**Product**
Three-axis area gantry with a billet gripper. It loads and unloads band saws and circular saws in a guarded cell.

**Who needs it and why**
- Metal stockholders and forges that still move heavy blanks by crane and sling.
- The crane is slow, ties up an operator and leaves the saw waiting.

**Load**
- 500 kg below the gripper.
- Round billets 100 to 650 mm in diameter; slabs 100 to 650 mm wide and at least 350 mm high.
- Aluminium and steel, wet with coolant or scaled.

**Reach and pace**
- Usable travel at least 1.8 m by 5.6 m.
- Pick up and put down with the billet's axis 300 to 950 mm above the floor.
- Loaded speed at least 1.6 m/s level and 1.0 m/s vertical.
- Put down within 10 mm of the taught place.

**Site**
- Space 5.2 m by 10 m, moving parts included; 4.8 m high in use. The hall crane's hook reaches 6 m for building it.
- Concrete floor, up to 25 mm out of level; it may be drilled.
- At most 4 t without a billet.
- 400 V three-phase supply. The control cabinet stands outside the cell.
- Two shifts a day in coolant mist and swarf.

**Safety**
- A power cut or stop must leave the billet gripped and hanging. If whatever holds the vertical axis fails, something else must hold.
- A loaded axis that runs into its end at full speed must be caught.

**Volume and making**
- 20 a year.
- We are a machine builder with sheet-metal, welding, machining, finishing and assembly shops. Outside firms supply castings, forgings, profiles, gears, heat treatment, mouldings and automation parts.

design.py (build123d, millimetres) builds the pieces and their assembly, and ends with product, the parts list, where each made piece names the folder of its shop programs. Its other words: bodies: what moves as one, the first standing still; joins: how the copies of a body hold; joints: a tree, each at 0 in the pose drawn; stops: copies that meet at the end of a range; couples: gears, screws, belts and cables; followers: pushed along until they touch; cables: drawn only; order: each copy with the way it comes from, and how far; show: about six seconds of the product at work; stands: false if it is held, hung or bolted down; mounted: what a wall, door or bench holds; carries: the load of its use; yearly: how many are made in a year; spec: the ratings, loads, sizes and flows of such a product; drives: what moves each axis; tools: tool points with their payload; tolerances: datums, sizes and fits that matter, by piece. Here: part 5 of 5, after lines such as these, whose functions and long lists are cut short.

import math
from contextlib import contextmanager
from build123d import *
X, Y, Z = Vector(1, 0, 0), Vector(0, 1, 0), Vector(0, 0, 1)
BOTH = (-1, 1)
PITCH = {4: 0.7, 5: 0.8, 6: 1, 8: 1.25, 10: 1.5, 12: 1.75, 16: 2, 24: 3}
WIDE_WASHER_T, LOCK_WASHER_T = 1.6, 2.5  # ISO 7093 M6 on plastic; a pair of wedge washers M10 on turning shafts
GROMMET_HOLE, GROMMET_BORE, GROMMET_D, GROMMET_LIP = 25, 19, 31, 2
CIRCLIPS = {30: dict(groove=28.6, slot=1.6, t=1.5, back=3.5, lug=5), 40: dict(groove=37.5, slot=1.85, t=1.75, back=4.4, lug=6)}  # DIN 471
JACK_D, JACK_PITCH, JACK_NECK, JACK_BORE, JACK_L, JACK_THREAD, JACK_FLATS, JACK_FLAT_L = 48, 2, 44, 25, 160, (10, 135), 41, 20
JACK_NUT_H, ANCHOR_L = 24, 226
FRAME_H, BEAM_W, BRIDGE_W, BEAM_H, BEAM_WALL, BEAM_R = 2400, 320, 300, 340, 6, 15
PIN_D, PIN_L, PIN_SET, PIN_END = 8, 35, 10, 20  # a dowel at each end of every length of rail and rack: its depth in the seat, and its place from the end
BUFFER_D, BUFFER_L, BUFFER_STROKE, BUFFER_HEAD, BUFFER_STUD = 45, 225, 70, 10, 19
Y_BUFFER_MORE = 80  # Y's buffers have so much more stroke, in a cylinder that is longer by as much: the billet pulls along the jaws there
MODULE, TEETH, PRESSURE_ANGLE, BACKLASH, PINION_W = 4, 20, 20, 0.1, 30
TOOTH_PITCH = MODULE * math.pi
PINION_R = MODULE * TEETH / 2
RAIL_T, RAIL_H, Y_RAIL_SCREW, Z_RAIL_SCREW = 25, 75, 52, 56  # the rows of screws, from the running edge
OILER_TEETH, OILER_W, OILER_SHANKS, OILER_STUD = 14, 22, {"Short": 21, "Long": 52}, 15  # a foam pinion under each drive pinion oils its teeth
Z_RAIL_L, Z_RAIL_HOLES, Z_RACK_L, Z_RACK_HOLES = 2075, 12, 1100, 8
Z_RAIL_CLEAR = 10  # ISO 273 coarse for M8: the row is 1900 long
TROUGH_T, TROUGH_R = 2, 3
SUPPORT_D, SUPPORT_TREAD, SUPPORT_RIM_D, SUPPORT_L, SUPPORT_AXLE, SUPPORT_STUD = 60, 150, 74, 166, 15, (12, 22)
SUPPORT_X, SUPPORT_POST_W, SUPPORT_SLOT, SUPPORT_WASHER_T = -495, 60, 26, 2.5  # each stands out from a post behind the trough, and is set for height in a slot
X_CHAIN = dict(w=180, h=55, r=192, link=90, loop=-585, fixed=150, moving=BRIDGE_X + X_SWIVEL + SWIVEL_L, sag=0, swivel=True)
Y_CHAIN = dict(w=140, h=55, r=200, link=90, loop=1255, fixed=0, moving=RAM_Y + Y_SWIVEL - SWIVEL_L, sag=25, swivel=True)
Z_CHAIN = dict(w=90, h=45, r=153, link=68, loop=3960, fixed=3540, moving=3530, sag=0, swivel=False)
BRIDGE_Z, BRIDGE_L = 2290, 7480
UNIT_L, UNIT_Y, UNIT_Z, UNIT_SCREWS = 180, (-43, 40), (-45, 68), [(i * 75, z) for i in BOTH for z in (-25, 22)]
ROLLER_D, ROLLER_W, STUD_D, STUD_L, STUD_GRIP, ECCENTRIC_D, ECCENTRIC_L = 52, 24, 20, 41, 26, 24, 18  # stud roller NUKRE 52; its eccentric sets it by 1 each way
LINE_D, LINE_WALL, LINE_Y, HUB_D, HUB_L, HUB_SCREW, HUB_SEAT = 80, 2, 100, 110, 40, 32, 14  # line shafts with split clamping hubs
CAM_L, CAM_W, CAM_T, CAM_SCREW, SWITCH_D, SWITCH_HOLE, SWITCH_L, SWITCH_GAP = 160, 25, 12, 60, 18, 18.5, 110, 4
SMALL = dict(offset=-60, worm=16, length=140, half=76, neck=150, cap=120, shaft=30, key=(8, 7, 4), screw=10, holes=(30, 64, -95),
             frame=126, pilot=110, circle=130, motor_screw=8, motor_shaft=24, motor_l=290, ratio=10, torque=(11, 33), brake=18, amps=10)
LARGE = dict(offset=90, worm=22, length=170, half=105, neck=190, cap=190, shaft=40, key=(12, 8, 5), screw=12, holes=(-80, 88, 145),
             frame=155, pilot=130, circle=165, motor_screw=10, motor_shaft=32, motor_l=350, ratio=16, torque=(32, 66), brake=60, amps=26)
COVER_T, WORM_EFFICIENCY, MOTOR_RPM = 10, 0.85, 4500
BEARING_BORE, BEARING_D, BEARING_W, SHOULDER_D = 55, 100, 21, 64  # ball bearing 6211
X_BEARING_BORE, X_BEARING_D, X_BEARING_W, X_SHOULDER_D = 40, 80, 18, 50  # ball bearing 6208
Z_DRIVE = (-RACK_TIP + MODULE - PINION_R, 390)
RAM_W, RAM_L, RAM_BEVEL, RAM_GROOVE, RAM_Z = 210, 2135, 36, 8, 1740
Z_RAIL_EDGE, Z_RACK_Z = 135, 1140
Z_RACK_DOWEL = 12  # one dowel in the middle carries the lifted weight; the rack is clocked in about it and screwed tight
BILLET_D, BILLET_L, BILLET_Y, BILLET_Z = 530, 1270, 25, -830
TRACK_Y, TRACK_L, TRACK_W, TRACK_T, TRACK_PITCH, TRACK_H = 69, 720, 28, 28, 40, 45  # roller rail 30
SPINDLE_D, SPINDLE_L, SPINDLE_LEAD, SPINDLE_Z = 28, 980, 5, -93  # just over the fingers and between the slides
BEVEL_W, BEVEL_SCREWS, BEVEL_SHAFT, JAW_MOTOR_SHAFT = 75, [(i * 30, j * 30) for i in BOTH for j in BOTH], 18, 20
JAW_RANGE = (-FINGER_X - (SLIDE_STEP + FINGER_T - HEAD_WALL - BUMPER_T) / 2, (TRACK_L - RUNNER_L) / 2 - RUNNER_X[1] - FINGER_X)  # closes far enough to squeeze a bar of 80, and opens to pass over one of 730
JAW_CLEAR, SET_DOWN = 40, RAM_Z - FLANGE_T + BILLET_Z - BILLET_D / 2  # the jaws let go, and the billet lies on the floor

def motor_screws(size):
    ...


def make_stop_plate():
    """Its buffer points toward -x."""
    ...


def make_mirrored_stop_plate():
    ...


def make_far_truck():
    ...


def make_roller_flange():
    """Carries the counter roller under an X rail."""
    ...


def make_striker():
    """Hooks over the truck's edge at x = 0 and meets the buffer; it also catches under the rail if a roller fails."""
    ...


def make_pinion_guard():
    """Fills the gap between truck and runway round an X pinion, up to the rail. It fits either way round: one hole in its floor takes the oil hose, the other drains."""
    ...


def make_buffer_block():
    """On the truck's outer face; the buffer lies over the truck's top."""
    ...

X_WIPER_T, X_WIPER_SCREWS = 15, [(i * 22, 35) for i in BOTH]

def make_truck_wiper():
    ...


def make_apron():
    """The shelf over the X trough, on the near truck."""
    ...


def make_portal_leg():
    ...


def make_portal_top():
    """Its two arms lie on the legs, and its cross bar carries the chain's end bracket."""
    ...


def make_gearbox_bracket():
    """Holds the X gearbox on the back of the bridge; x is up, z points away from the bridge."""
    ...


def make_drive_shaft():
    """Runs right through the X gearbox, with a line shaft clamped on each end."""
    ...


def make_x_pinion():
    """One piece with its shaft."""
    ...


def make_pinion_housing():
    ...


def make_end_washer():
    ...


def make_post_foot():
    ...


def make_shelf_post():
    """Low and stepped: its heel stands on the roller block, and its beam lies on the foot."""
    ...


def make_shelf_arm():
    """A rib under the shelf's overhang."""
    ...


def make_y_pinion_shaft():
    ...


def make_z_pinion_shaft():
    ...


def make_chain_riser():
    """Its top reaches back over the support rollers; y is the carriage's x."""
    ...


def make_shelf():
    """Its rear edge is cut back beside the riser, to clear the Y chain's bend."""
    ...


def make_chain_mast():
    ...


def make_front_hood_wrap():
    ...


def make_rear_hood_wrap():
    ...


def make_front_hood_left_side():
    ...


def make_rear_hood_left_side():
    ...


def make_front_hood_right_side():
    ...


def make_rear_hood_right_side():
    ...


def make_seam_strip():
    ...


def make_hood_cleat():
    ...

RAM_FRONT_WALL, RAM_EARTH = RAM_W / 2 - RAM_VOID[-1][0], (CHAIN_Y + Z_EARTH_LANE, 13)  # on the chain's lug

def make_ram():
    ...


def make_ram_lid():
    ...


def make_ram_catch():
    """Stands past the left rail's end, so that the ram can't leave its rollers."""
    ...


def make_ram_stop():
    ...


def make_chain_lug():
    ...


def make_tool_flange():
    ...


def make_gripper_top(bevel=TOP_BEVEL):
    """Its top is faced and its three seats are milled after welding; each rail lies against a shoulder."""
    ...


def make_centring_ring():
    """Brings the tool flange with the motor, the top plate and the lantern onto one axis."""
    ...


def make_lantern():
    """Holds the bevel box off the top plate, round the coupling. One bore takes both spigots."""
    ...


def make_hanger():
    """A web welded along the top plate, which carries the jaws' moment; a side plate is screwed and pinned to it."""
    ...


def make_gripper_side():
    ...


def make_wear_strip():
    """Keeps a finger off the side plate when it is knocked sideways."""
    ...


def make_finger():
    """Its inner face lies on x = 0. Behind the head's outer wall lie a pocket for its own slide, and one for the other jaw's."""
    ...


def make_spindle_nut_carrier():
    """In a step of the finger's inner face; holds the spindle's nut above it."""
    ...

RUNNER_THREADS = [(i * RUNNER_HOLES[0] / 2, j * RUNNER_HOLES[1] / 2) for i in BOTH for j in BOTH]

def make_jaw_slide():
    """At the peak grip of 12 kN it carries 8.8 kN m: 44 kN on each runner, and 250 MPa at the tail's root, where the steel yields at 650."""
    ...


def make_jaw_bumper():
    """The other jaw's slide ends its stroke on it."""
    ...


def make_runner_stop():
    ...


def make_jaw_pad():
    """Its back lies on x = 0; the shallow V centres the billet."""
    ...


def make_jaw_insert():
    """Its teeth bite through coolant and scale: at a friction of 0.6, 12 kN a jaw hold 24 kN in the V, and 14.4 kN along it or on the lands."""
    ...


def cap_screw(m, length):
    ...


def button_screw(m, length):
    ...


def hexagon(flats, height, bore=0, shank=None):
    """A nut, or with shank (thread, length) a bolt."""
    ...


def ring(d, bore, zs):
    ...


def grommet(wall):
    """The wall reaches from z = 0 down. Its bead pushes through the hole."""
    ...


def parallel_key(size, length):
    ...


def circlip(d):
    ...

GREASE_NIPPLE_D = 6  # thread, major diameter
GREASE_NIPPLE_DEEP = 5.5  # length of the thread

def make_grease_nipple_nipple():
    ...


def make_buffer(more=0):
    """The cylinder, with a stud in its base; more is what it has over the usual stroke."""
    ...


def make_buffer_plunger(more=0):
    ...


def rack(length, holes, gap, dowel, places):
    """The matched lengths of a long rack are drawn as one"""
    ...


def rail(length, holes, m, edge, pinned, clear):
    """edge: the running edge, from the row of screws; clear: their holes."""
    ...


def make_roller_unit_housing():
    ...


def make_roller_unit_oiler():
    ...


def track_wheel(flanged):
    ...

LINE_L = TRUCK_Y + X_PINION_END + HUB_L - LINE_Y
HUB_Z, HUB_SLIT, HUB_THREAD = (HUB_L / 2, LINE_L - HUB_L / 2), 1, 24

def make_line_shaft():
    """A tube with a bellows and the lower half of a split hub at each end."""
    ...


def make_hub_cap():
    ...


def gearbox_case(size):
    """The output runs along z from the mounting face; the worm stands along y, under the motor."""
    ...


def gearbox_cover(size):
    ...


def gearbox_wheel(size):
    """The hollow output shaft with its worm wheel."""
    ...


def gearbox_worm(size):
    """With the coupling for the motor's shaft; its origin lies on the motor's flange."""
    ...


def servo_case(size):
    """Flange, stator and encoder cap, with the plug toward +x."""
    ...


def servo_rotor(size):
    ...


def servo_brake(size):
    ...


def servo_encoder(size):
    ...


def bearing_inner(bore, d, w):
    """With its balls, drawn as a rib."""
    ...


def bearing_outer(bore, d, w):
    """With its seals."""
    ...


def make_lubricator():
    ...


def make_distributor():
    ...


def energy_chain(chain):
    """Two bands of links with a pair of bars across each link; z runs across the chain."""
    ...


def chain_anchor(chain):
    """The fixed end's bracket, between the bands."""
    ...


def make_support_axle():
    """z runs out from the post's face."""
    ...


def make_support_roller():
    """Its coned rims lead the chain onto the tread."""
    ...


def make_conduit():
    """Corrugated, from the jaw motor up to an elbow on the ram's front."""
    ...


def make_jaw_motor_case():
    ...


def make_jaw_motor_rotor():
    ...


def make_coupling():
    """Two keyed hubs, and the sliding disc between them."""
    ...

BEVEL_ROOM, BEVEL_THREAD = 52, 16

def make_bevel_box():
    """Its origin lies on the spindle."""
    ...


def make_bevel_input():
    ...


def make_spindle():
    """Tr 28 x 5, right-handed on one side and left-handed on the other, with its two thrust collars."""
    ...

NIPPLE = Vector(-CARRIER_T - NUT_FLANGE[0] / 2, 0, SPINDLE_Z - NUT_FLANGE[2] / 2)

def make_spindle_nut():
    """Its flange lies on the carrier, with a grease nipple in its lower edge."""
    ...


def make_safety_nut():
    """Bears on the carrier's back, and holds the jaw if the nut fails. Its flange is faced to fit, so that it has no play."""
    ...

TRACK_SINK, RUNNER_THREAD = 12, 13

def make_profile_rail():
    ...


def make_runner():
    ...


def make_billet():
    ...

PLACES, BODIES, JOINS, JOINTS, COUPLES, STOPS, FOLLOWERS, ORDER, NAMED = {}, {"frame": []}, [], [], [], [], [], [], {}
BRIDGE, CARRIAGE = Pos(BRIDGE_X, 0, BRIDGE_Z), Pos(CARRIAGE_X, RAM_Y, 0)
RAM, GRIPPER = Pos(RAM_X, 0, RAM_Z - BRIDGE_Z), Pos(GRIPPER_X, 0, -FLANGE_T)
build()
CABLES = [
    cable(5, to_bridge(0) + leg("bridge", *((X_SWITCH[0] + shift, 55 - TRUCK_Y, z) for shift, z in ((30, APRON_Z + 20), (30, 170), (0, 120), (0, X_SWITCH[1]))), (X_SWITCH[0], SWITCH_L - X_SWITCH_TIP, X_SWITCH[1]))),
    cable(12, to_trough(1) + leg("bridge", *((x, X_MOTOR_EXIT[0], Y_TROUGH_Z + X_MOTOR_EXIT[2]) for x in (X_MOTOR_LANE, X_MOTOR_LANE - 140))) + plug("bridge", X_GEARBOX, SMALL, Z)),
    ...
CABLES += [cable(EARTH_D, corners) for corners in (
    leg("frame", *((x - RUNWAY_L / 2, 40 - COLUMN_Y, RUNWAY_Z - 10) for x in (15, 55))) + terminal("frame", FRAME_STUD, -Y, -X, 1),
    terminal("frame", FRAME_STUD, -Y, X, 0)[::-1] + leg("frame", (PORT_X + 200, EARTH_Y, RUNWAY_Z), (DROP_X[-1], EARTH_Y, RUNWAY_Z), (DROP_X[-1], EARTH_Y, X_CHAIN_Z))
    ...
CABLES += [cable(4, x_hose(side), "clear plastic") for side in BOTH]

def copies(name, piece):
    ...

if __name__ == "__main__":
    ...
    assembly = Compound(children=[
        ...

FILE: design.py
        *copies("Truck wiper", make_truck_wiper()),  # Truck wiper
        *copies("Roller flange", make_roller_flange()),  # Roller flange
        *copies("Striker", make_striker()),  # Striker
        *copies("Buffer block", make_buffer_block()),  # Buffer block
        *copies("Buffer", make_buffer()),  # Buffer
        *copies("Buffer plunger", make_buffer_plunger()),  # Buffer plunger
        *copies("Y buffer", make_buffer(Y_BUFFER_MORE)),  # Y buffer
        *copies("Y buffer plunger", make_buffer_plunger(Y_BUFFER_MORE)),  # Y buffer plunger
        *copies("Far truck", make_far_truck()),  # Far truck
        *copies("Plain unit wheel", track_wheel(flanged=False)),  # Plain unit wheel
        *copies("Plain unit housing", make_roller_unit_housing()),  # Plain unit housing
        *copies("Plain unit oiler", make_roller_unit_oiler()),  # Plain unit oiler
        *copies("Apron", make_apron()),  # Apron
        *copies("Portal leg", make_portal_leg()),  # Portal leg
        *copies("Portal top", make_portal_top()),  # Portal top
        *copies("Stop plate", make_stop_plate()),  # Stop plate
        *copies("Mirrored stop plate", make_mirrored_stop_plate()),  # Mirrored stop plate
        *copies("Gearbox bracket", make_gearbox_bracket()),  # Gearbox bracket
        *copies("Small gearbox wheel", gearbox_wheel(SMALL)),  # Small gearbox wheel
        *copies("Small gearbox worm", gearbox_worm(SMALL)),  # Small gearbox worm
        *copies("Small gearbox case", gearbox_case(SMALL)),  # Small gearbox case
        *copies("Small gearbox cover", gearbox_cover(SMALL)),  # Small gearbox cover
        *copies("Small servo case", servo_case(SMALL)),  # Small servo case
        *copies("Small servo rotor", servo_rotor(SMALL)),  # Small servo rotor
        *copies("Small servo brake", servo_brake(SMALL)),  # Small servo brake
        *copies("Small servo encoder", servo_encoder(SMALL)),  # Small servo encoder
        *copies("Drive shaft", make_drive_shaft()),  # Drive shaft
        *copies("Circlip 30", circlip(30)),  # Circlip 30
        *copies("X pinion", make_x_pinion()),  # X pinion
        *copies("X bearing inner ring", bearing_inner(X_BEARING_BORE, X_BEARING_D, X_BEARING_W)),  # X bearing inner ring
        *copies("X bearing outer ring", bearing_outer(X_BEARING_BORE, X_BEARING_D, X_BEARING_W)),  # X bearing outer ring
        *copies("Pinion housing", make_pinion_housing()),  # Pinion housing
        *copies("Circlip 40", circlip(40)),  # Circlip 40
        *copies("Line shaft", make_line_shaft()),  # Line shaft
        *copies("Hub cap", make_hub_cap()),  # Hub cap
        *copies("X lubricator", make_lubricator()),  # X lubricator
        *copies("End washer", make_end_washer()),  # End washer
        *copies("Lock washer", ring(16.6, 10.7, (0, LOCK_WASHER_T))),  # Lock washer
        *copies("Pinion guard", make_pinion_guard()),  # Pinion guard
        *copies("Y pinion shaft", make_y_pinion_shaft()),  # Y pinion shaft
        *copies("Bearing inner ring", bearing_inner(BEARING_BORE, BEARING_D, BEARING_W)),  # Bearing inner ring
        *copies("Bearing outer ring", bearing_outer(BEARING_BORE, BEARING_D, BEARING_W)),  # Bearing outer ring
        *copies("Ram", make_ram()),  # Ram
        *copies("Ram grommet", grommet(RAM_FRONT_WALL)),  # Ram grommet
        *copies("Z rail", rail(Z_RAIL_L, Z_RAIL_HOLES, 8, Z_RAIL_SCREW, pinned=False, clear=Z_RAIL_CLEAR)),  # Z rail

        *copies("Z rack", rack(Z_RACK_L, Z_RACK_HOLES, BRIDGE_Z + Z_DRIVE[1] - RAM_Z - Z_RACK_Z, Z_RACK_DOWEL, [0])),  # Z rack
        *copies("Ram catch", make_ram_catch()),  # Ram catch
        *copies("Ram stop", make_ram_stop()),  # Ram stop
        *copies("Ram lid", make_ram_lid()),  # Ram lid
        *copies("Chain lug", make_chain_lug()),  # Chain lug
        *copies("Z pinion shaft", make_z_pinion_shaft()),  # Z pinion shaft
        *copies("Large gearbox wheel", gearbox_wheel(LARGE)),  # Large gearbox wheel
        *copies("Large gearbox worm", gearbox_worm(LARGE)),  # Large gearbox worm
        *copies("Large gearbox case", gearbox_case(LARGE)),  # Large gearbox case
        *copies("Large gearbox cover", gearbox_cover(LARGE)),  # Large gearbox cover
        *copies("Large servo case", servo_case(LARGE)),  # Large servo case
        *copies("Large servo rotor", servo_rotor(LARGE)),  # Large servo rotor
        *copies("Large servo brake", servo_brake(LARGE)),  # Large servo brake
        *copies("Large servo encoder", servo_encoder(LARGE)),  # Large servo encoder
        *copies("Tool flange", make_tool_flange()),  # Tool flange
        *copies("Gripper top", make_gripper_top()),  # Gripper top
        *copies("Hanger", make_hanger()),  # Hanger
        *copies("Runner", make_runner()),  # Runner
        *copies("Profile rail", make_profile_rail()),  # Profile rail
        *copies("Runner stop", make_runner_stop()),  # Runner stop
        *copies("Jaw slide", make_jaw_slide()),  # Jaw slide
        *copies("Right-hand nut", make_spindle_nut()),  # Right-hand nut
        *copies("Left-hand nut", make_spindle_nut()),  # Left-hand nut
        *copies("Right-hand safety nut", make_safety_nut()),  # Right-hand safety nut
        *copies("Left-hand safety nut", make_safety_nut()),  # Left-hand safety nut
        *copies("Bevel box", make_bevel_box()),  # Bevel box
        *copies("Bevel input", make_bevel_input()),  # Bevel input
        *copies("Spindle", make_spindle()),  # Spindle
        *copies("Lantern", make_lantern()),  # Lantern
        *copies("Grease nipple", make_grease_nipple_nipple()),  # Grease nipple
        *copies("Centring ring", make_centring_ring()),  # Centring ring
        *copies("Coupling", make_coupling()),  # Coupling
        *copies("Spindle nut carrier", make_spindle_nut_carrier()),  # Spindle nut carrier
        *copies("Finger", make_finger()),  # Finger
        *copies("Jaw bumper", make_jaw_bumper()),  # Jaw bumper
        *copies("Jaw pad", make_jaw_pad()),  # Jaw pad
        *copies("Jaw insert", make_jaw_insert()),  # Jaw insert
        *copies("Gripper side", make_gripper_side()),  # Gripper side
        *copies("Wear strip", make_wear_strip()),  # Wear strip
        *copies("Jaw motor case", make_jaw_motor_case()),  # Jaw motor case
        *copies("Jaw motor rotor", make_jaw_motor_rotor()),  # Jaw motor rotor
        *copies("Conduit", make_conduit()),  # Conduit
        *copies("Post foot", make_post_foot()),  # Post foot
        *copies("Shelf post", make_shelf_post()),  # Shelf post
        *copies("Shelf arm", make_shelf_arm()),  # Shelf arm
        *copies("Shelf", make_shelf()),  # Shelf
        *copies("Hood cleat", make_hood_cleat()),  # Hood cleat
        *copies("Chain riser", make_chain_riser()),  # Chain riser
        *copies("Lubricator", make_lubricator()),  # Lubricator
        *copies("Distributor", make_distributor()),  # Distributor
        *copies("Chain mast", make_chain_mast()),  # Chain mast
        *copies("Rear hood wrap", make_rear_hood_wrap()),  # Rear hood wrap
        *copies("Rear hood left side", make_rear_hood_left_side()),  # Rear hood left side
        *copies("Rear hood right side", make_rear_hood_right_side()),  # Rear hood right side
        *copies("Seam strip", make_seam_strip()),  # Seam strip
        *copies("Front hood wrap", make_front_hood_wrap()),  # Front hood wrap
        *copies("Front hood left side", make_front_hood_left_side()),  # Front hood left side
        *copies("Front hood right side", make_front_hood_right_side()),  # Front hood right side
        *copies("Z chain anchor", chain_anchor(Z_CHAIN)),  # Z chain anchor
        *copies("Z energy chain", energy_chain(Z_CHAIN)),  # Z energy chain
        *copies("Support axle", make_support_axle()),  # Support axle
        *copies("Support roller", make_support_roller()),  # Support roller
        *copies("Y chain anchor", chain_anchor(Y_CHAIN)),  # Y chain anchor
        *copies("Y energy chain", energy_chain(Y_CHAIN)),  # Y energy chain
        *copies("X chain anchor", chain_anchor(X_CHAIN)),  # X chain anchor
        *copies("X energy chain", energy_chain(X_CHAIN)),  # X energy chain
        *copies("Billet", make_billet()),  # Billet
        *copies("Bolt M10x25", hexagon(16, 6.4, shank=(10, 25))),  # Bolt M10x25
        *copies("Button screw M4x12", button_screw(4, 12)),  # Button screw M4x12
        *copies("Button screw M5x10", button_screw(5, 10)),  # Button screw M5x10
        *copies("Button screw M6x10", button_screw(6, 10)),  # Button screw M6x10
        *copies("Button screw M6x12", button_screw(6, 12)),  # Button screw M6x12
        *copies("Button screw M6x16", button_screw(6, 16)),  # Button screw M6x16
        *copies("Button screw M8x10", button_screw(8, 10)),  # Button screw M8x10
        *copies("Button screw M8x16", button_screw(8, 16)),  # Button screw M8x16
        *copies("Button screw M8x20", button_screw(8, 20)),  # Button screw M8x20
        *copies("Dowel 8x24", ring(8, 0, (0, 24))),  # Dowel 8x24
        *copies("Dowel 8x35", ring(PIN_D, 0, (0, PIN_L))),  # Dowel 8x35
        *copies("Dowel 12x45", ring(Z_RACK_DOWEL, 0, (0, 45))),  # Dowel 12x45
        *copies("Dowel 14x60", ring(14, 0, (0, 60))),  # Dowel 14x60
        *copies("Key 8x80", parallel_key(SMALL, 80)),  # Key 8x80
        *copies("Key 12x110", parallel_key(LARGE, 110)),  # Key 12x110
        *copies("Nut M4", hexagon(7, 3.2, 4)),  # Nut M4
        *copies("Nut M12", hexagon(18, 10.8, 12)),  # Nut M12
        *copies("Nut M24", hexagon(36, 21.5, 24)),  # Nut M24
        *copies("Screw M6x14", cap_screw(6, 14)),  # Screw M6x14
        *copies("Screw M6x20", cap_screw(6, 20)),  # Screw M6x20
        *copies("Screw M6x25", cap_screw(6, 25)),  # Screw M6x25
        *copies("Screw M6x30", cap_screw(6, 30)),  # Screw M6x30
        *copies("Screw M6x50", cap_screw(6, 50)),  # Screw M6x50
        *copies("Screw M8x20", cap_screw(8, 20)),  # Screw M8x20
        *copies("Screw M8x25", cap_screw(8, 25)),  # Screw M8x25
        *copies("Screw M8x30", cap_screw(8, 30)),  # Screw M8x30
        *copies("Screw M8x35", cap_screw(8, 35)),  # Screw M8x35
        *copies("Screw M8x40", cap_screw(8, 40)),  # Screw M8x40
        *copies("Screw M8x55", cap_screw(8, 55)),  # Screw M8x55
        *copies("Screw M8x60", cap_screw(8, 60)),  # Screw M8x60
        *copies("Screw M8x110", cap_screw(8, 110)),  # Screw M8x110
        *copies("Screw M10x30", cap_screw(10, 30)),  # Screw M10x30
        *copies("Screw M10x35", cap_screw(10, 35)),  # Screw M10x35
        *copies("Screw M10x40", cap_screw(10, 40)),  # Screw M10x40
        *copies("Screw M10x50", cap_screw(10, 50)),  # Screw M10x50
        *copies("Screw M10x55", cap_screw(10, 55)),  # Screw M10x55
        *copies("Screw M10x60", cap_screw(10, 60)),  # Screw M10x60
        *copies("Screw M10x150", cap_screw(10, 150)),  # Screw M10x150
        *copies("Screw M10x160", cap_screw(10, 160)),  # Screw M10x160
        *copies("Screw M12x25", cap_screw(12, 25)),  # Screw M12x25
        *copies("Screw M12x55", cap_screw(12, 55)),  # Screw M12x55
        *copies("Screw M12x60", cap_screw(12, 60)),  # Screw M12x60
        *copies("Screw M12x65", cap_screw(12, 65)),  # Screw M12x65
        *copies("Screw M12x70", cap_screw(12, 70)),  # Screw M12x70
        *copies("Screw M12x90", cap_screw(12, 90)),  # Screw M12x90
        *copies("Screw M12x140", cap_screw(12, 140)),  # Screw M12x140
        *copies("Screw M12x200", cap_screw(12, 200)),  # Screw M12x200
        *copies("Screw M16x40", cap_screw(16, 40)),  # Screw M16x40
        *copies("Screw M16x45", cap_screw(16, 45)),  # Screw M16x45
        *copies("Screw M16x55", cap_screw(16, 55)),  # Screw M16x55
        *copies("Screw M16x60", cap_screw(16, 60)),  # Screw M16x60
        *copies("Screw M16x80", cap_screw(16, 80)),  # Screw M16x80
        *copies("Washer M12", ring(24, 13, (0, SUPPORT_WASHER_T))),  # Washer M12
        *copies("Washer M24", ring(44, 25, (0, 4))),  # Washer M24
    ])

WHITE, RED, ORANGE, BLACK, GREY = "#dfe3da paint", "#a3221f paint", "#b4571c paint", "#1d1c1f paint", "#8b8b86 paint"
STEEL, SEAT_STEEL, SHAFT_STEEL, SHEET, GEAR_STEEL = "mild steel S235", "structural steel S355", "steel C45", "steel DC01", "case-hardening steel 16MnCr5"
ALLOY, ALLOY_SHEET, HARD_ALLOY = "aluminium 6061-T6", "aluminium 5052-H32", "aluminium 7075-T6"
MADE = {
    (STEEL, WHITE): ["Base plate", "Side panel", "Outer panel", "Inner panel", "Column shaft", "Column bulkhead", "Head plate", "Gusset", "Saddle plate", "Near runway", "Far runway",
                     "Upper band", "Outer band", "Inner band", "Short bridge tube", "Long bridge tube", "Bridge end plate", "Gearbox bracket", "Switch cam", "Long switch cam"],
    (SEAT_STEEL, WHITE): ["Runway seat", "Upper seat", "Lower seat", "Stop pad"],
    (SHAFT_STEEL, "blackened steel"): ["Drive shaft", "Spindle nut carrier"],
    ("alloy steel 42CrMo4", "blackened steel"): ["Jaw slide"],
    (STEEL, BLACK): ["Trough clip", "Trough arm", "Support arm", "Apron", "Portal leg", "Portal top", "Chain riser", "Chain mast", "Chain lug", "Switch bracket", "Hood stay"],
    (SHEET, BLACK): ["End cap", "Socket cap", "Roller cover"],
    (ALLOY_SHEET, BLACK): ["Front trough", "Rear trough", "Middle trough", "End trough"],
    (SHEET, "#4a4b46 paint"): ["Port plate"],
    (ALLOY_SHEET, RED): ["Front hood wrap", "Front hood left side", "Front hood right side", "Rear hood wrap", "Rear hood left side", "Rear hood right side"],
    (STEEL, RED): ["Gripper top", "Hanger"],
    (STEEL, "blackened steel"): ["Roller flange", "Buffer block", "Buffer bracket", "Ram catch", "End washer", "Jaw bumper", "Runner stop", "Centring ring"],
    (STEEL, "zinc steel"): ["Floor pad", "Levelling screw", "Seam strip"],
    (GEAR_STEEL, "ground steel"): ["X pinion", "Y pinion shaft", "Z pinion shaft"],
    (GEAR_STEEL, "blackened steel"): ["Jaw insert"],
    (ALLOY, WHITE): ["Near truck", "Far truck", "Pinion guard", "Striker"],
    (ALLOY, ORANGE): ["Carriage plate", "Roller block", "Mirrored roller block", "Gearbox spacer", "Cheek"],
    (ALLOY, BLACK): ["Fixing block", "Stop plate", "Mirrored stop plate", "Stop heel", "Post foot", "Shelf arm", "Shelf", "Tool flange"],
    (ALLOY, RED): ["Gripper side"],
    (ALLOY, "anodised aluminium"): ["Shelf post", "End strip", "Ram lid", "Ram stop", "Hood cleat", "Pinion housing", "Lantern"],
    ("aluminium 6063-T6", "anodised aluminium"): ["Ram"],
    (HARD_ALLOY, GREY): ["Finger"],
    (HARD_ALLOY, "anodised aluminium"): ["Jaw pad"],
    ("acetal (POM)", "black plastic"): ["Rail wiper", "Truck wiper", "Wear strip"],
    ("felt", "felt"): ["Rail felt"],
}
PIECES = {name: {"folder": name.lower().replace(" ", "_"), "material": material, "finish": finish} for (material, finish), names in MADE.items() for name in names}


def thread(d, pitch, start, end, male=False):
    return {"male": male, "d": d, "pitch": pitch, "from": list(start), "to": list(end)}


def bought(name, *parts):
    """parts: (piece, material, finish, grams or None) and its threads, if it has any."""
    for piece, material, finish, grams, *threads in parts:
        PIECES[piece] = {"bought": name, "material": material, "finish": finish, **({"grams": grams} if grams else {}), **({"threads": threads} if threads else {})}


for piece in PLACES:
    kind, _, size = piece.rpartition(" ")
    if standard := {"Screw": "ISO4762", "Button screw": "ISO7380", "Bolt": "ISO4017", "Nut": "ISO4032", "Washer": "ISO7089", "Dowel": "ISO2338"}.get(kind):
        PIECES[piece] = {"bought": f"{standard} {size}"}
    elif kind == "Key":
        width, length = size.split("x")
        bought(f"parallel key DIN6885 A {width} x {(SMALL if width == '8' else LARGE)['key'][1]} x {length}", (piece, "steel C45", "bright steel", None))
for piece in ("Screw M6x25", "Screw M8x30", "Screw M8x35", "Screw M8x55", "Screw M10x30", "Screw M12x60", "Screw M16x40", "Screw M16x45", "Screw M16x80", "Button screw M5x10"):
    PIECES[piece]["finish"] = "blackened steel"
PIECES.update({"Anchor": {"bought": f"ROD M24x{ANCHOR_L}"}, "Jack stud": {"bought": "ROD M24x140"}, "Jam nut": {"bought": "ISO4035 M24"},
               "Roller nut": {"bought": "ISO4035 M20x1.5"}, "Clinch nut": {"bought": "CLINCH M6"}})
PIECES["Levelling screw"]["threads"] = [thread(JACK_D, JACK_PITCH, (0, 0, JACK_THREAD[0]), (0, 0, JACK_THREAD[1]), True)]
HARD, GROUND = "hardened shaft steel", "ground steel"
bought("wide washer ISO 7093 M6", ("Wide washer", "steel", "blackened steel", None))
bought("pair of wedge-locking washers M10, 10.7 x 16.6 x 2.5", ("Lock washer", "steel", "zinc steel", None))
bought("crimp ring terminal M6, 4-6 mm2, for the earth lead", ("Earth terminal", "copper, tinned", "tin", 2))
for piece, wall in (("Trough grommet", TROUGH_T), ("Ram grommet", RAM_FRONT_WALL), ("Runway grommet", BEAM_WALL)):
    bought(f"push-in rubber grommet for a {GROMMET_HOLE} mm hole, {GROMMET_HOLE} x {GROMMET_BORE}, {wall:g} mm panel", (piece, "rubber", "black rubber", None))
    PIECES[piece]["flexible"] = True
bought("thin nut ISO 8675 M48 x 2", ("Levelling nut", "steel", "zinc steel", None, thread(JACK_D, JACK_PITCH, (0, 0, 0), (0, 0, JACK_NUT_H))))
bought("guideway rack 50 x 66, module 4, 3675 in three matched lengths, hardened and ground", ("X rail", HARD, GROUND, None))
bought("flat guideway 25 x 75, 1490 long, hardened and ground", ("Y rail", HARD, GROUND, None))
bought("flat guideway 25 x 75, 2075 long, hardened and ground", ("Z rail", HARD, GROUND, None))
bought("rack 30 x 42, module 4, 7450 in five matched lengths, hardened, quality 6", ("Y rack", HARD, GROUND, None))
bought("rack 30 x 42, module 4, 1100 long, hardened, quality 6", ("Z rack", HARD, GROUND, None))
bought("stud track roller NUKRE 52, sealed, with eccentric", ("Roller ring", "bearing steel", GROUND, 270),
       ("Roller stud", "bearing steel", GROUND, 200, thread(STUD_D, 1.5, (0, 0, -22), (0, 0, -STUD_L), True)))
for kind in ("Flanged", "Plain"):
    bought(f"track roller unit 100, {kind.lower()}, in its housing, with oiler", (f"{kind} unit wheel", "bearing steel", GROUND, 2900), (f"{kind} unit oiler", "PA6", "black plastic", 70),
           (f"{kind} unit housing", "aluminium", WHITE, 3200, *(thread(6, 1, (i * UNIT_L / 2, y, z), (i * (UNIT_L / 2 - 12), y, z)) for i in BOTH for y, z in X_WIPER_SCREWS)))
bought("ball bearing 6208-2RS C3", ("X bearing inner ring", "bearing steel", GROUND, 175), ("X bearing outer ring", "bearing steel", GROUND, 195))
for d, size in CIRCLIPS.items():
    bought(f"external circlip DIN 471 {d} x {size['t']}", (f"Circlip {d}", "spring steel", "blackened steel", None))
    PIECES[f"Circlip {d}"]["flexible"] = True
bought(f"line shaft {LINE_D} x {LINE_L:g} with two bellows couplings and split clamping hubs for 30, 300 N m",
       ("Line shaft", "steel", "aluminium", 17000, *(thread(10, 1.5, (i * HUB_SCREW, -HUB_SLIT / 2, z), (i * HUB_SCREW, -HUB_SLIT / 2 - HUB_THREAD, z)) for i in BOTH for z in HUB_Z)))
bought("cap of the line shaft's split clamping hub", ("Hub cap", "aluminium", "aluminium", None))
bought("lubricating pinion of open-cell foam, module 4, 14 teeth, on a hollow axle M10", ("Oiler pinion", "foam", "#b03a2e plastic", 15),
       *((f"{kind} oiler axle", "steel", "zinc steel", None, thread(10, 1.5, (0, 0, 0), (0, 0, -OILER_STUD), True)) for kind in OILER_SHANKS))
bought("ball bearing 6211-2RS C3", ("Bearing inner ring", "bearing steel", GROUND, 290), ("Bearing outer ring", "bearing steel", GROUND, 320))
for kind, size, grams, motor_grams in (("Small", SMALL, (5500, 250, 2300, 1100), (7800, 3000, 900, 200)), ("Large", LARGE, (13500, 600, 6000, 2400), (16500, 7000, 1700, 200))):
    gearbox = f"worm gearbox size {abs(size['offset']):03}, {size['ratio']}:1, hollow shaft {size['shaft']}, oil-filled, with motor coupling"
    motor = f"AC servo motor 400 V, {size['torque'][0]} N m, {size['torque'][1]} N m peak, {MOTOR_RPM} rpm, {size['amps']} A, brake {size['brake']} N m 24 V, multi-turn encoder"
    m, mid = size["motor_screw"], size["length"] / 2
    taps = [thread(m, PITCH[m], (size["offset"] + x, size["neck"], mid + z), (size["offset"] + x, size["neck"] - 22, mid + z)) for x, z in motor_screws(size)]
    bought(gearbox, (f"{kind} gearbox case", "aluminium", "aluminium", grams[0], *taps), (f"{kind} gearbox cover", "aluminium", RED, grams[1]),
           (f"{kind} gearbox wheel", "bronze", "bronze", grams[2]), (f"{kind} gearbox worm", "steel", GROUND, grams[3]))
    bought(motor, (f"{kind} servo case", "aluminium", BLACK, motor_grams[0]), (f"{kind} servo rotor", "steel", GROUND, motor_grams[1]),
           (f"{kind} servo brake", "steel", "blackened steel", motor_grams[2]), (f"{kind} servo encoder", "aluminium", "aluminium", motor_grams[3]))
bought("servo gearmotor 400 V, 40 N m, 60 N m peak, 240 rpm, 3 A, brake 24 V, multi-turn encoder", ("Jaw motor case", "aluminium", "#38373a paint", 5500), ("Jaw motor rotor", "steel", GROUND, 2500))
NIPPLE_THREAD = thread(6, 1, NIPPLE, NIPPLE + Z * 8)
bought("lead screw Tr 28 x 5, left and right hand, with two flange nuts, two safety nuts and bevel gearbox size 75, 1:1, 45 N m, 68 N m peak",
       ("Bevel box", "cast iron", "blackened steel", 2200, *(thread(8, 1.25, (x, y, BEVEL_W / 2), (x, y, BEVEL_W / 2 - BEVEL_THREAD)) for x, y in BEVEL_SCREWS)),
       ("Bevel input", "steel", GROUND, None), ("Spindle", "steel C45", "blackened steel", 4350),
       ("Right-hand nut", "bronze", "bronze", None, NIPPLE_THREAD), ("Left-hand nut", "bronze", "bronze", None, NIPPLE_THREAD),
       ("Right-hand safety nut", "bronze", "bronze", None), ("Left-hand safety nut", "bronze", "bronze", None))
bought("grease nipple M6, DIN 71412 A, straight", ("Grease nipple", "zinc steel", "zinc steel", 3.1, thread(GREASE_NIPPLE_D, PITCH[GREASE_NIPPLE_D], (0, 0, -GREASE_NIPPLE_DEEP), (0, 0, 0), True)))
bought("steel Oldham coupling 34 x 52, keyed bores 20 and 18, 80 N m", ("Coupling", "steel", "bright steel", None))
bought("roller profile rail 30, 720 long, with two long carriages, 48 kN dynamic, 105 kN static", ("Profile rail", "bearing steel", GROUND, 3200),
       ("Runner", "bearing steel", GROUND, 1200, *(thread(8, 1.25, (x, y, TRACK_H), (x, y, TRACK_H - RUNNER_THREAD)) for x, y in RUNNER_THREADS)))
bought("hydraulic safety shock absorber 45 x 225, stroke 70, 3 kJ, gas return, stud M12", ("Buffer plunger", "steel", WHITE, 600),
       ("Buffer", "steel", WHITE, 900, thread(12, 1.75, (0, 0, 0), (0, 0, -BUFFER_STUD), True)))
bought("hydraulic safety shock absorber 45 x 385, stroke 150, 3 kJ, gas return, stud M12", ("Y buffer plunger", "steel", WHITE, 950),
       ("Y buffer", "steel", WHITE, 1150, thread(12, 1.75, (0, 0, 0), (0, 0, -BUFFER_STUD), True)))
bought("inductive switch M18 x 1, long body, 8 mm range, 24 V, normally closed", ("Limit switch", "brass", "nickel-plated", 80, thread(SWITCH_D, 1, (0, 0, 0), (0, 0, SWITCH_L), True)))
bought("lock nut M18 x 1", ("Switch nut", "brass", "nickel-plated", None, thread(SWITCH_D, 1, (0, 0, 0), (0, 0, 4))))
bought("rail clamp for a 25 mm guideway, spring-applied, 18 kN, released by 24 V 2 A, closing 0.3 s after its supply goes", ("Rail clamp", "steel", "blackened steel", 8500))
bought("automatic lubricator 24 V, 250 ml, two outlets", ("Lubricator", "PA6", "#b9b4b0 plastic", 900))
bought("automatic lubricator with its own battery, 250 ml, two outlets", ("X lubricator", "PA6", "#b9b4b0 plastic", 900))
bought("sensor and actuator distributor 24 V, four M12 ports", ("Distributor", "PA6", "dark grey plastic", 350))
bought("heavy-duty connector 24B, modular, bulkhead housing, 40 A", ("Socket", "aluminium", GREY, 450))
bought("corrugated conduit 48 with gland and flanged elbow", ("Conduit", "PA6", "#85847e plastic", 450))
bought(f"flanged support roller {SUPPORT_D} x {SUPPORT_TREAD} on two sealed ball bearings, with stud axle M12", ("Support roller", "PA6", "black plastic", None),
       ("Support axle", "steel", "zinc steel", None, thread(SUPPORT_STUD[0], PITCH[SUPPORT_STUD[0]], (0, 0, 0), (0, 0, -SUPPORT_STUD[1]), True)))
for axis, chain, grams in (("X", X_CHAIN, 4750), ("Y", Y_CHAIN, 9500), ("Z", Z_CHAIN, 2000)):
    bought(f"energy chain {chain['w']} x {chain['h']}, bend radius {chain['r']}, with {'pivoting ' * chain['swivel']}end brackets and tie combs", (f"{axis} energy chain", "PA6-GF30", "black plastic", grams),
           (f"{axis} chain anchor", "PA6-GF30", "black plastic", None))
bought(f"aluminium test billet {BILLET_D} x {BILLET_L}, bored to 500 kg", ("Billet", "aluminium", "aluminium", 500000))
PIECES["Billet"]["prop"] = True

DEGREES_A_MM = 360 / (TEETH * TOOTH_PITCH)
COUPLES += [
    {"follows": "X pinion", "drive": "X", "ratio": DEGREES_A_MM, "between": ["X pinion-1", "X rail-1"]},
    {"follows": "Y pinion", "drive": "Y", "ratio": DEGREES_A_MM, "between": ["Y pinion shaft-1", "Y rack-1"]},
    {"follows": "Z pinion", "drive": "Z", "ratio": -DEGREES_A_MM, "between": ["Z pinion shaft-1", "Z rack-1"]},
    {"follows": "spindle", "drive": "front jaw", "ratio": -360 / SPINDLE_LEAD, "between": ["Spindle-1", "Right-hand nut-1"], "unit": True},
    {"follows": "rear jaw", "drive": "spindle", "ratio": -SPINDLE_LEAD / 360, "between": ["Left-hand nut-1", "Spindle-1"], "unit": True},
    {"follows": "jaw rotor", "drive": "spindle", "ratio": 1, "between": ["Bevel input-1", "Spindle-1"], "unit": True},
]


def rack_drive(axis, size, speed):
    """What motor, worm and pinion give at the rack, in N."""
    rated, peak = (math.floor(10 * torque * size["ratio"] * WORM_EFFICIENCY / PINION_R) * 100 for torque in size["torque"])
    return {"joint": axis, "by": NAMED[f"{axis} motor"], "rated": rated, "peak": peak, "speed": speed, "brake": True}


product = {
    "name": "Three-axis gantry with billet gripper",
    "yearly": 20,
    "pieces": PIECES,
    "bodies": BODIES,
    "joins": JOINS,  # dowels are m6 in reamed H7 holes, and both are drawn at the nominal size
    "joints": JOINTS,
    "couples": COUPLES,
    "followers": FOLLOWERS,
    # The controller brakes each axis before its cams, and keeps the load clear of the columns. If it fails, a cam drops the brake and the buffers take the rest:
    # from full speed and loaded, 4 kJ on X's two, 2.2 kJ on Y's, 1.9 kJ on Z's.
    "stops": [
        *STOPS,
        {"joint": "front jaw", "at": JAW_RANGE[0], "between": ["Jaw slide-1", "Jaw bumper-2"]},
        {"joint": "front jaw", "at": JAW_RANGE[1], "between": ["Runner-2", "Runner stop-1"]},
    ],
    "drives": [
        rack_drive("X", SMALL, 1875),
        rack_drive("Y", SMALL, 1875),
        rack_drive("Z", LARGE, 1125),  # 9.4 kN hang on it; its brake stops it with 24, and the rail clamp then holds 18 more
        # The screw locks itself. The drive closes the jaws with its peak, and confirms the grip by its current and position; "by" names the gearmotor's output as its rotor
        {"joint": "front jaw", "by": ["Jaw motor case-1", "Jaw motor rotor-1"], "rated": 8000, "peak": 12000, "speed": 20, "brake": True},
    ],
    "tools": [{"on": "Gripper top-1", "at": list((BRIDGE * CARRIAGE * RAM * GRIPPER * Pos(0, 0, BILLET_Z)).position), "payload_kg": 500}],
    # Supply: the cabinet stands apart, and everything comes in at the socket in the near runway.
    # 400 V three-phase, 63 A, from the cabinet's isolator: four servo drives, each behind its own breaker. Each hybrid cable carries power, earth, brake pair and encoder.
    #   X and Y drives, 10 A, 30 A peak: cables 2 and 3 (4 x 1.5 mm2). Z drive, 26 A, 54 A peak: cable 4 (4 x 4 mm2). Jaw drive, 3 A, 5 A peak: cable 6 (4 x 1 mm2).
    # 24 V, 10 A, from the cabinet's supply, fused at 4 A a branch: the four motor brakes, 1 A each, from their drives' brake outputs; the X overtravel switch to a safety input, cable 1;
    #   the distributor, cable 5, and from it the Y and Z overtravel switches to safety inputs (7, 8), the rail clamp, 2 A, from a safety output (9), and the lubricator (12).
    # Earth, 6 mm2: from the socket to the runway's stud (13), and on from stud to stud to the bridge (14), the carriage (15) and the ram (16).
    # Lines 10 and 11 take oil from the lubricator to the Z and Y oilers, and lines 17 and 18 from the X lubricator to the X oilers.
    # The robot works inside a fence. The stop buttons and the gate, wired to the cabinet, ramp the axes down, take the torque off all four drives and drop the brakes.
    # The rail clamp closes only once the ram stands, in a power failure too, so that the billet never feels both it and the brake.
    "cables": CABLES,
    "order": ORDER,
    "show": [
        {"move": {"Z": 150}, "seconds": 0.5},
        {"move": {"X": 600, "Y": 2200}, "seconds": 1.8},
        {"move": {"Z": -SET_DOWN}, "seconds": 1},
        {"move": {"front jaw": JAW_CLEAR}, "seconds": 0.5},
        {"move": {"Z": 0, "billet": -SET_DOWN}, "seconds": 0.8},
        {"move": {"Z": -SET_DOWN, "billet": 0}, "seconds": 0.8},
        {"move": {"front jaw": 0}, "seconds": 0.5},
        {"move": {"X": 0, "Y": 0, "Z": 0}, "seconds": 1.8},
    ],
    "stands": False,
    "mounted": [copy for copy in BODIES["frame"] if copy.startswith(("Anchor-", "Floor pad-"))],  # sixteen M24 anchors bonded into the floor, and the pads that they draw down on it
    # The tool flange's dowel holes are reamed through both pieces, once it is set and screwed tight
    "tolerances": {"together": [["Tool flange", "Ram"]]},
    "carries": [{"on": ["Jaw pad-1", "Jaw pad-2"], "newtons": 4900}],
    "spec": {"grams": 3100000, "volts": 400},
}
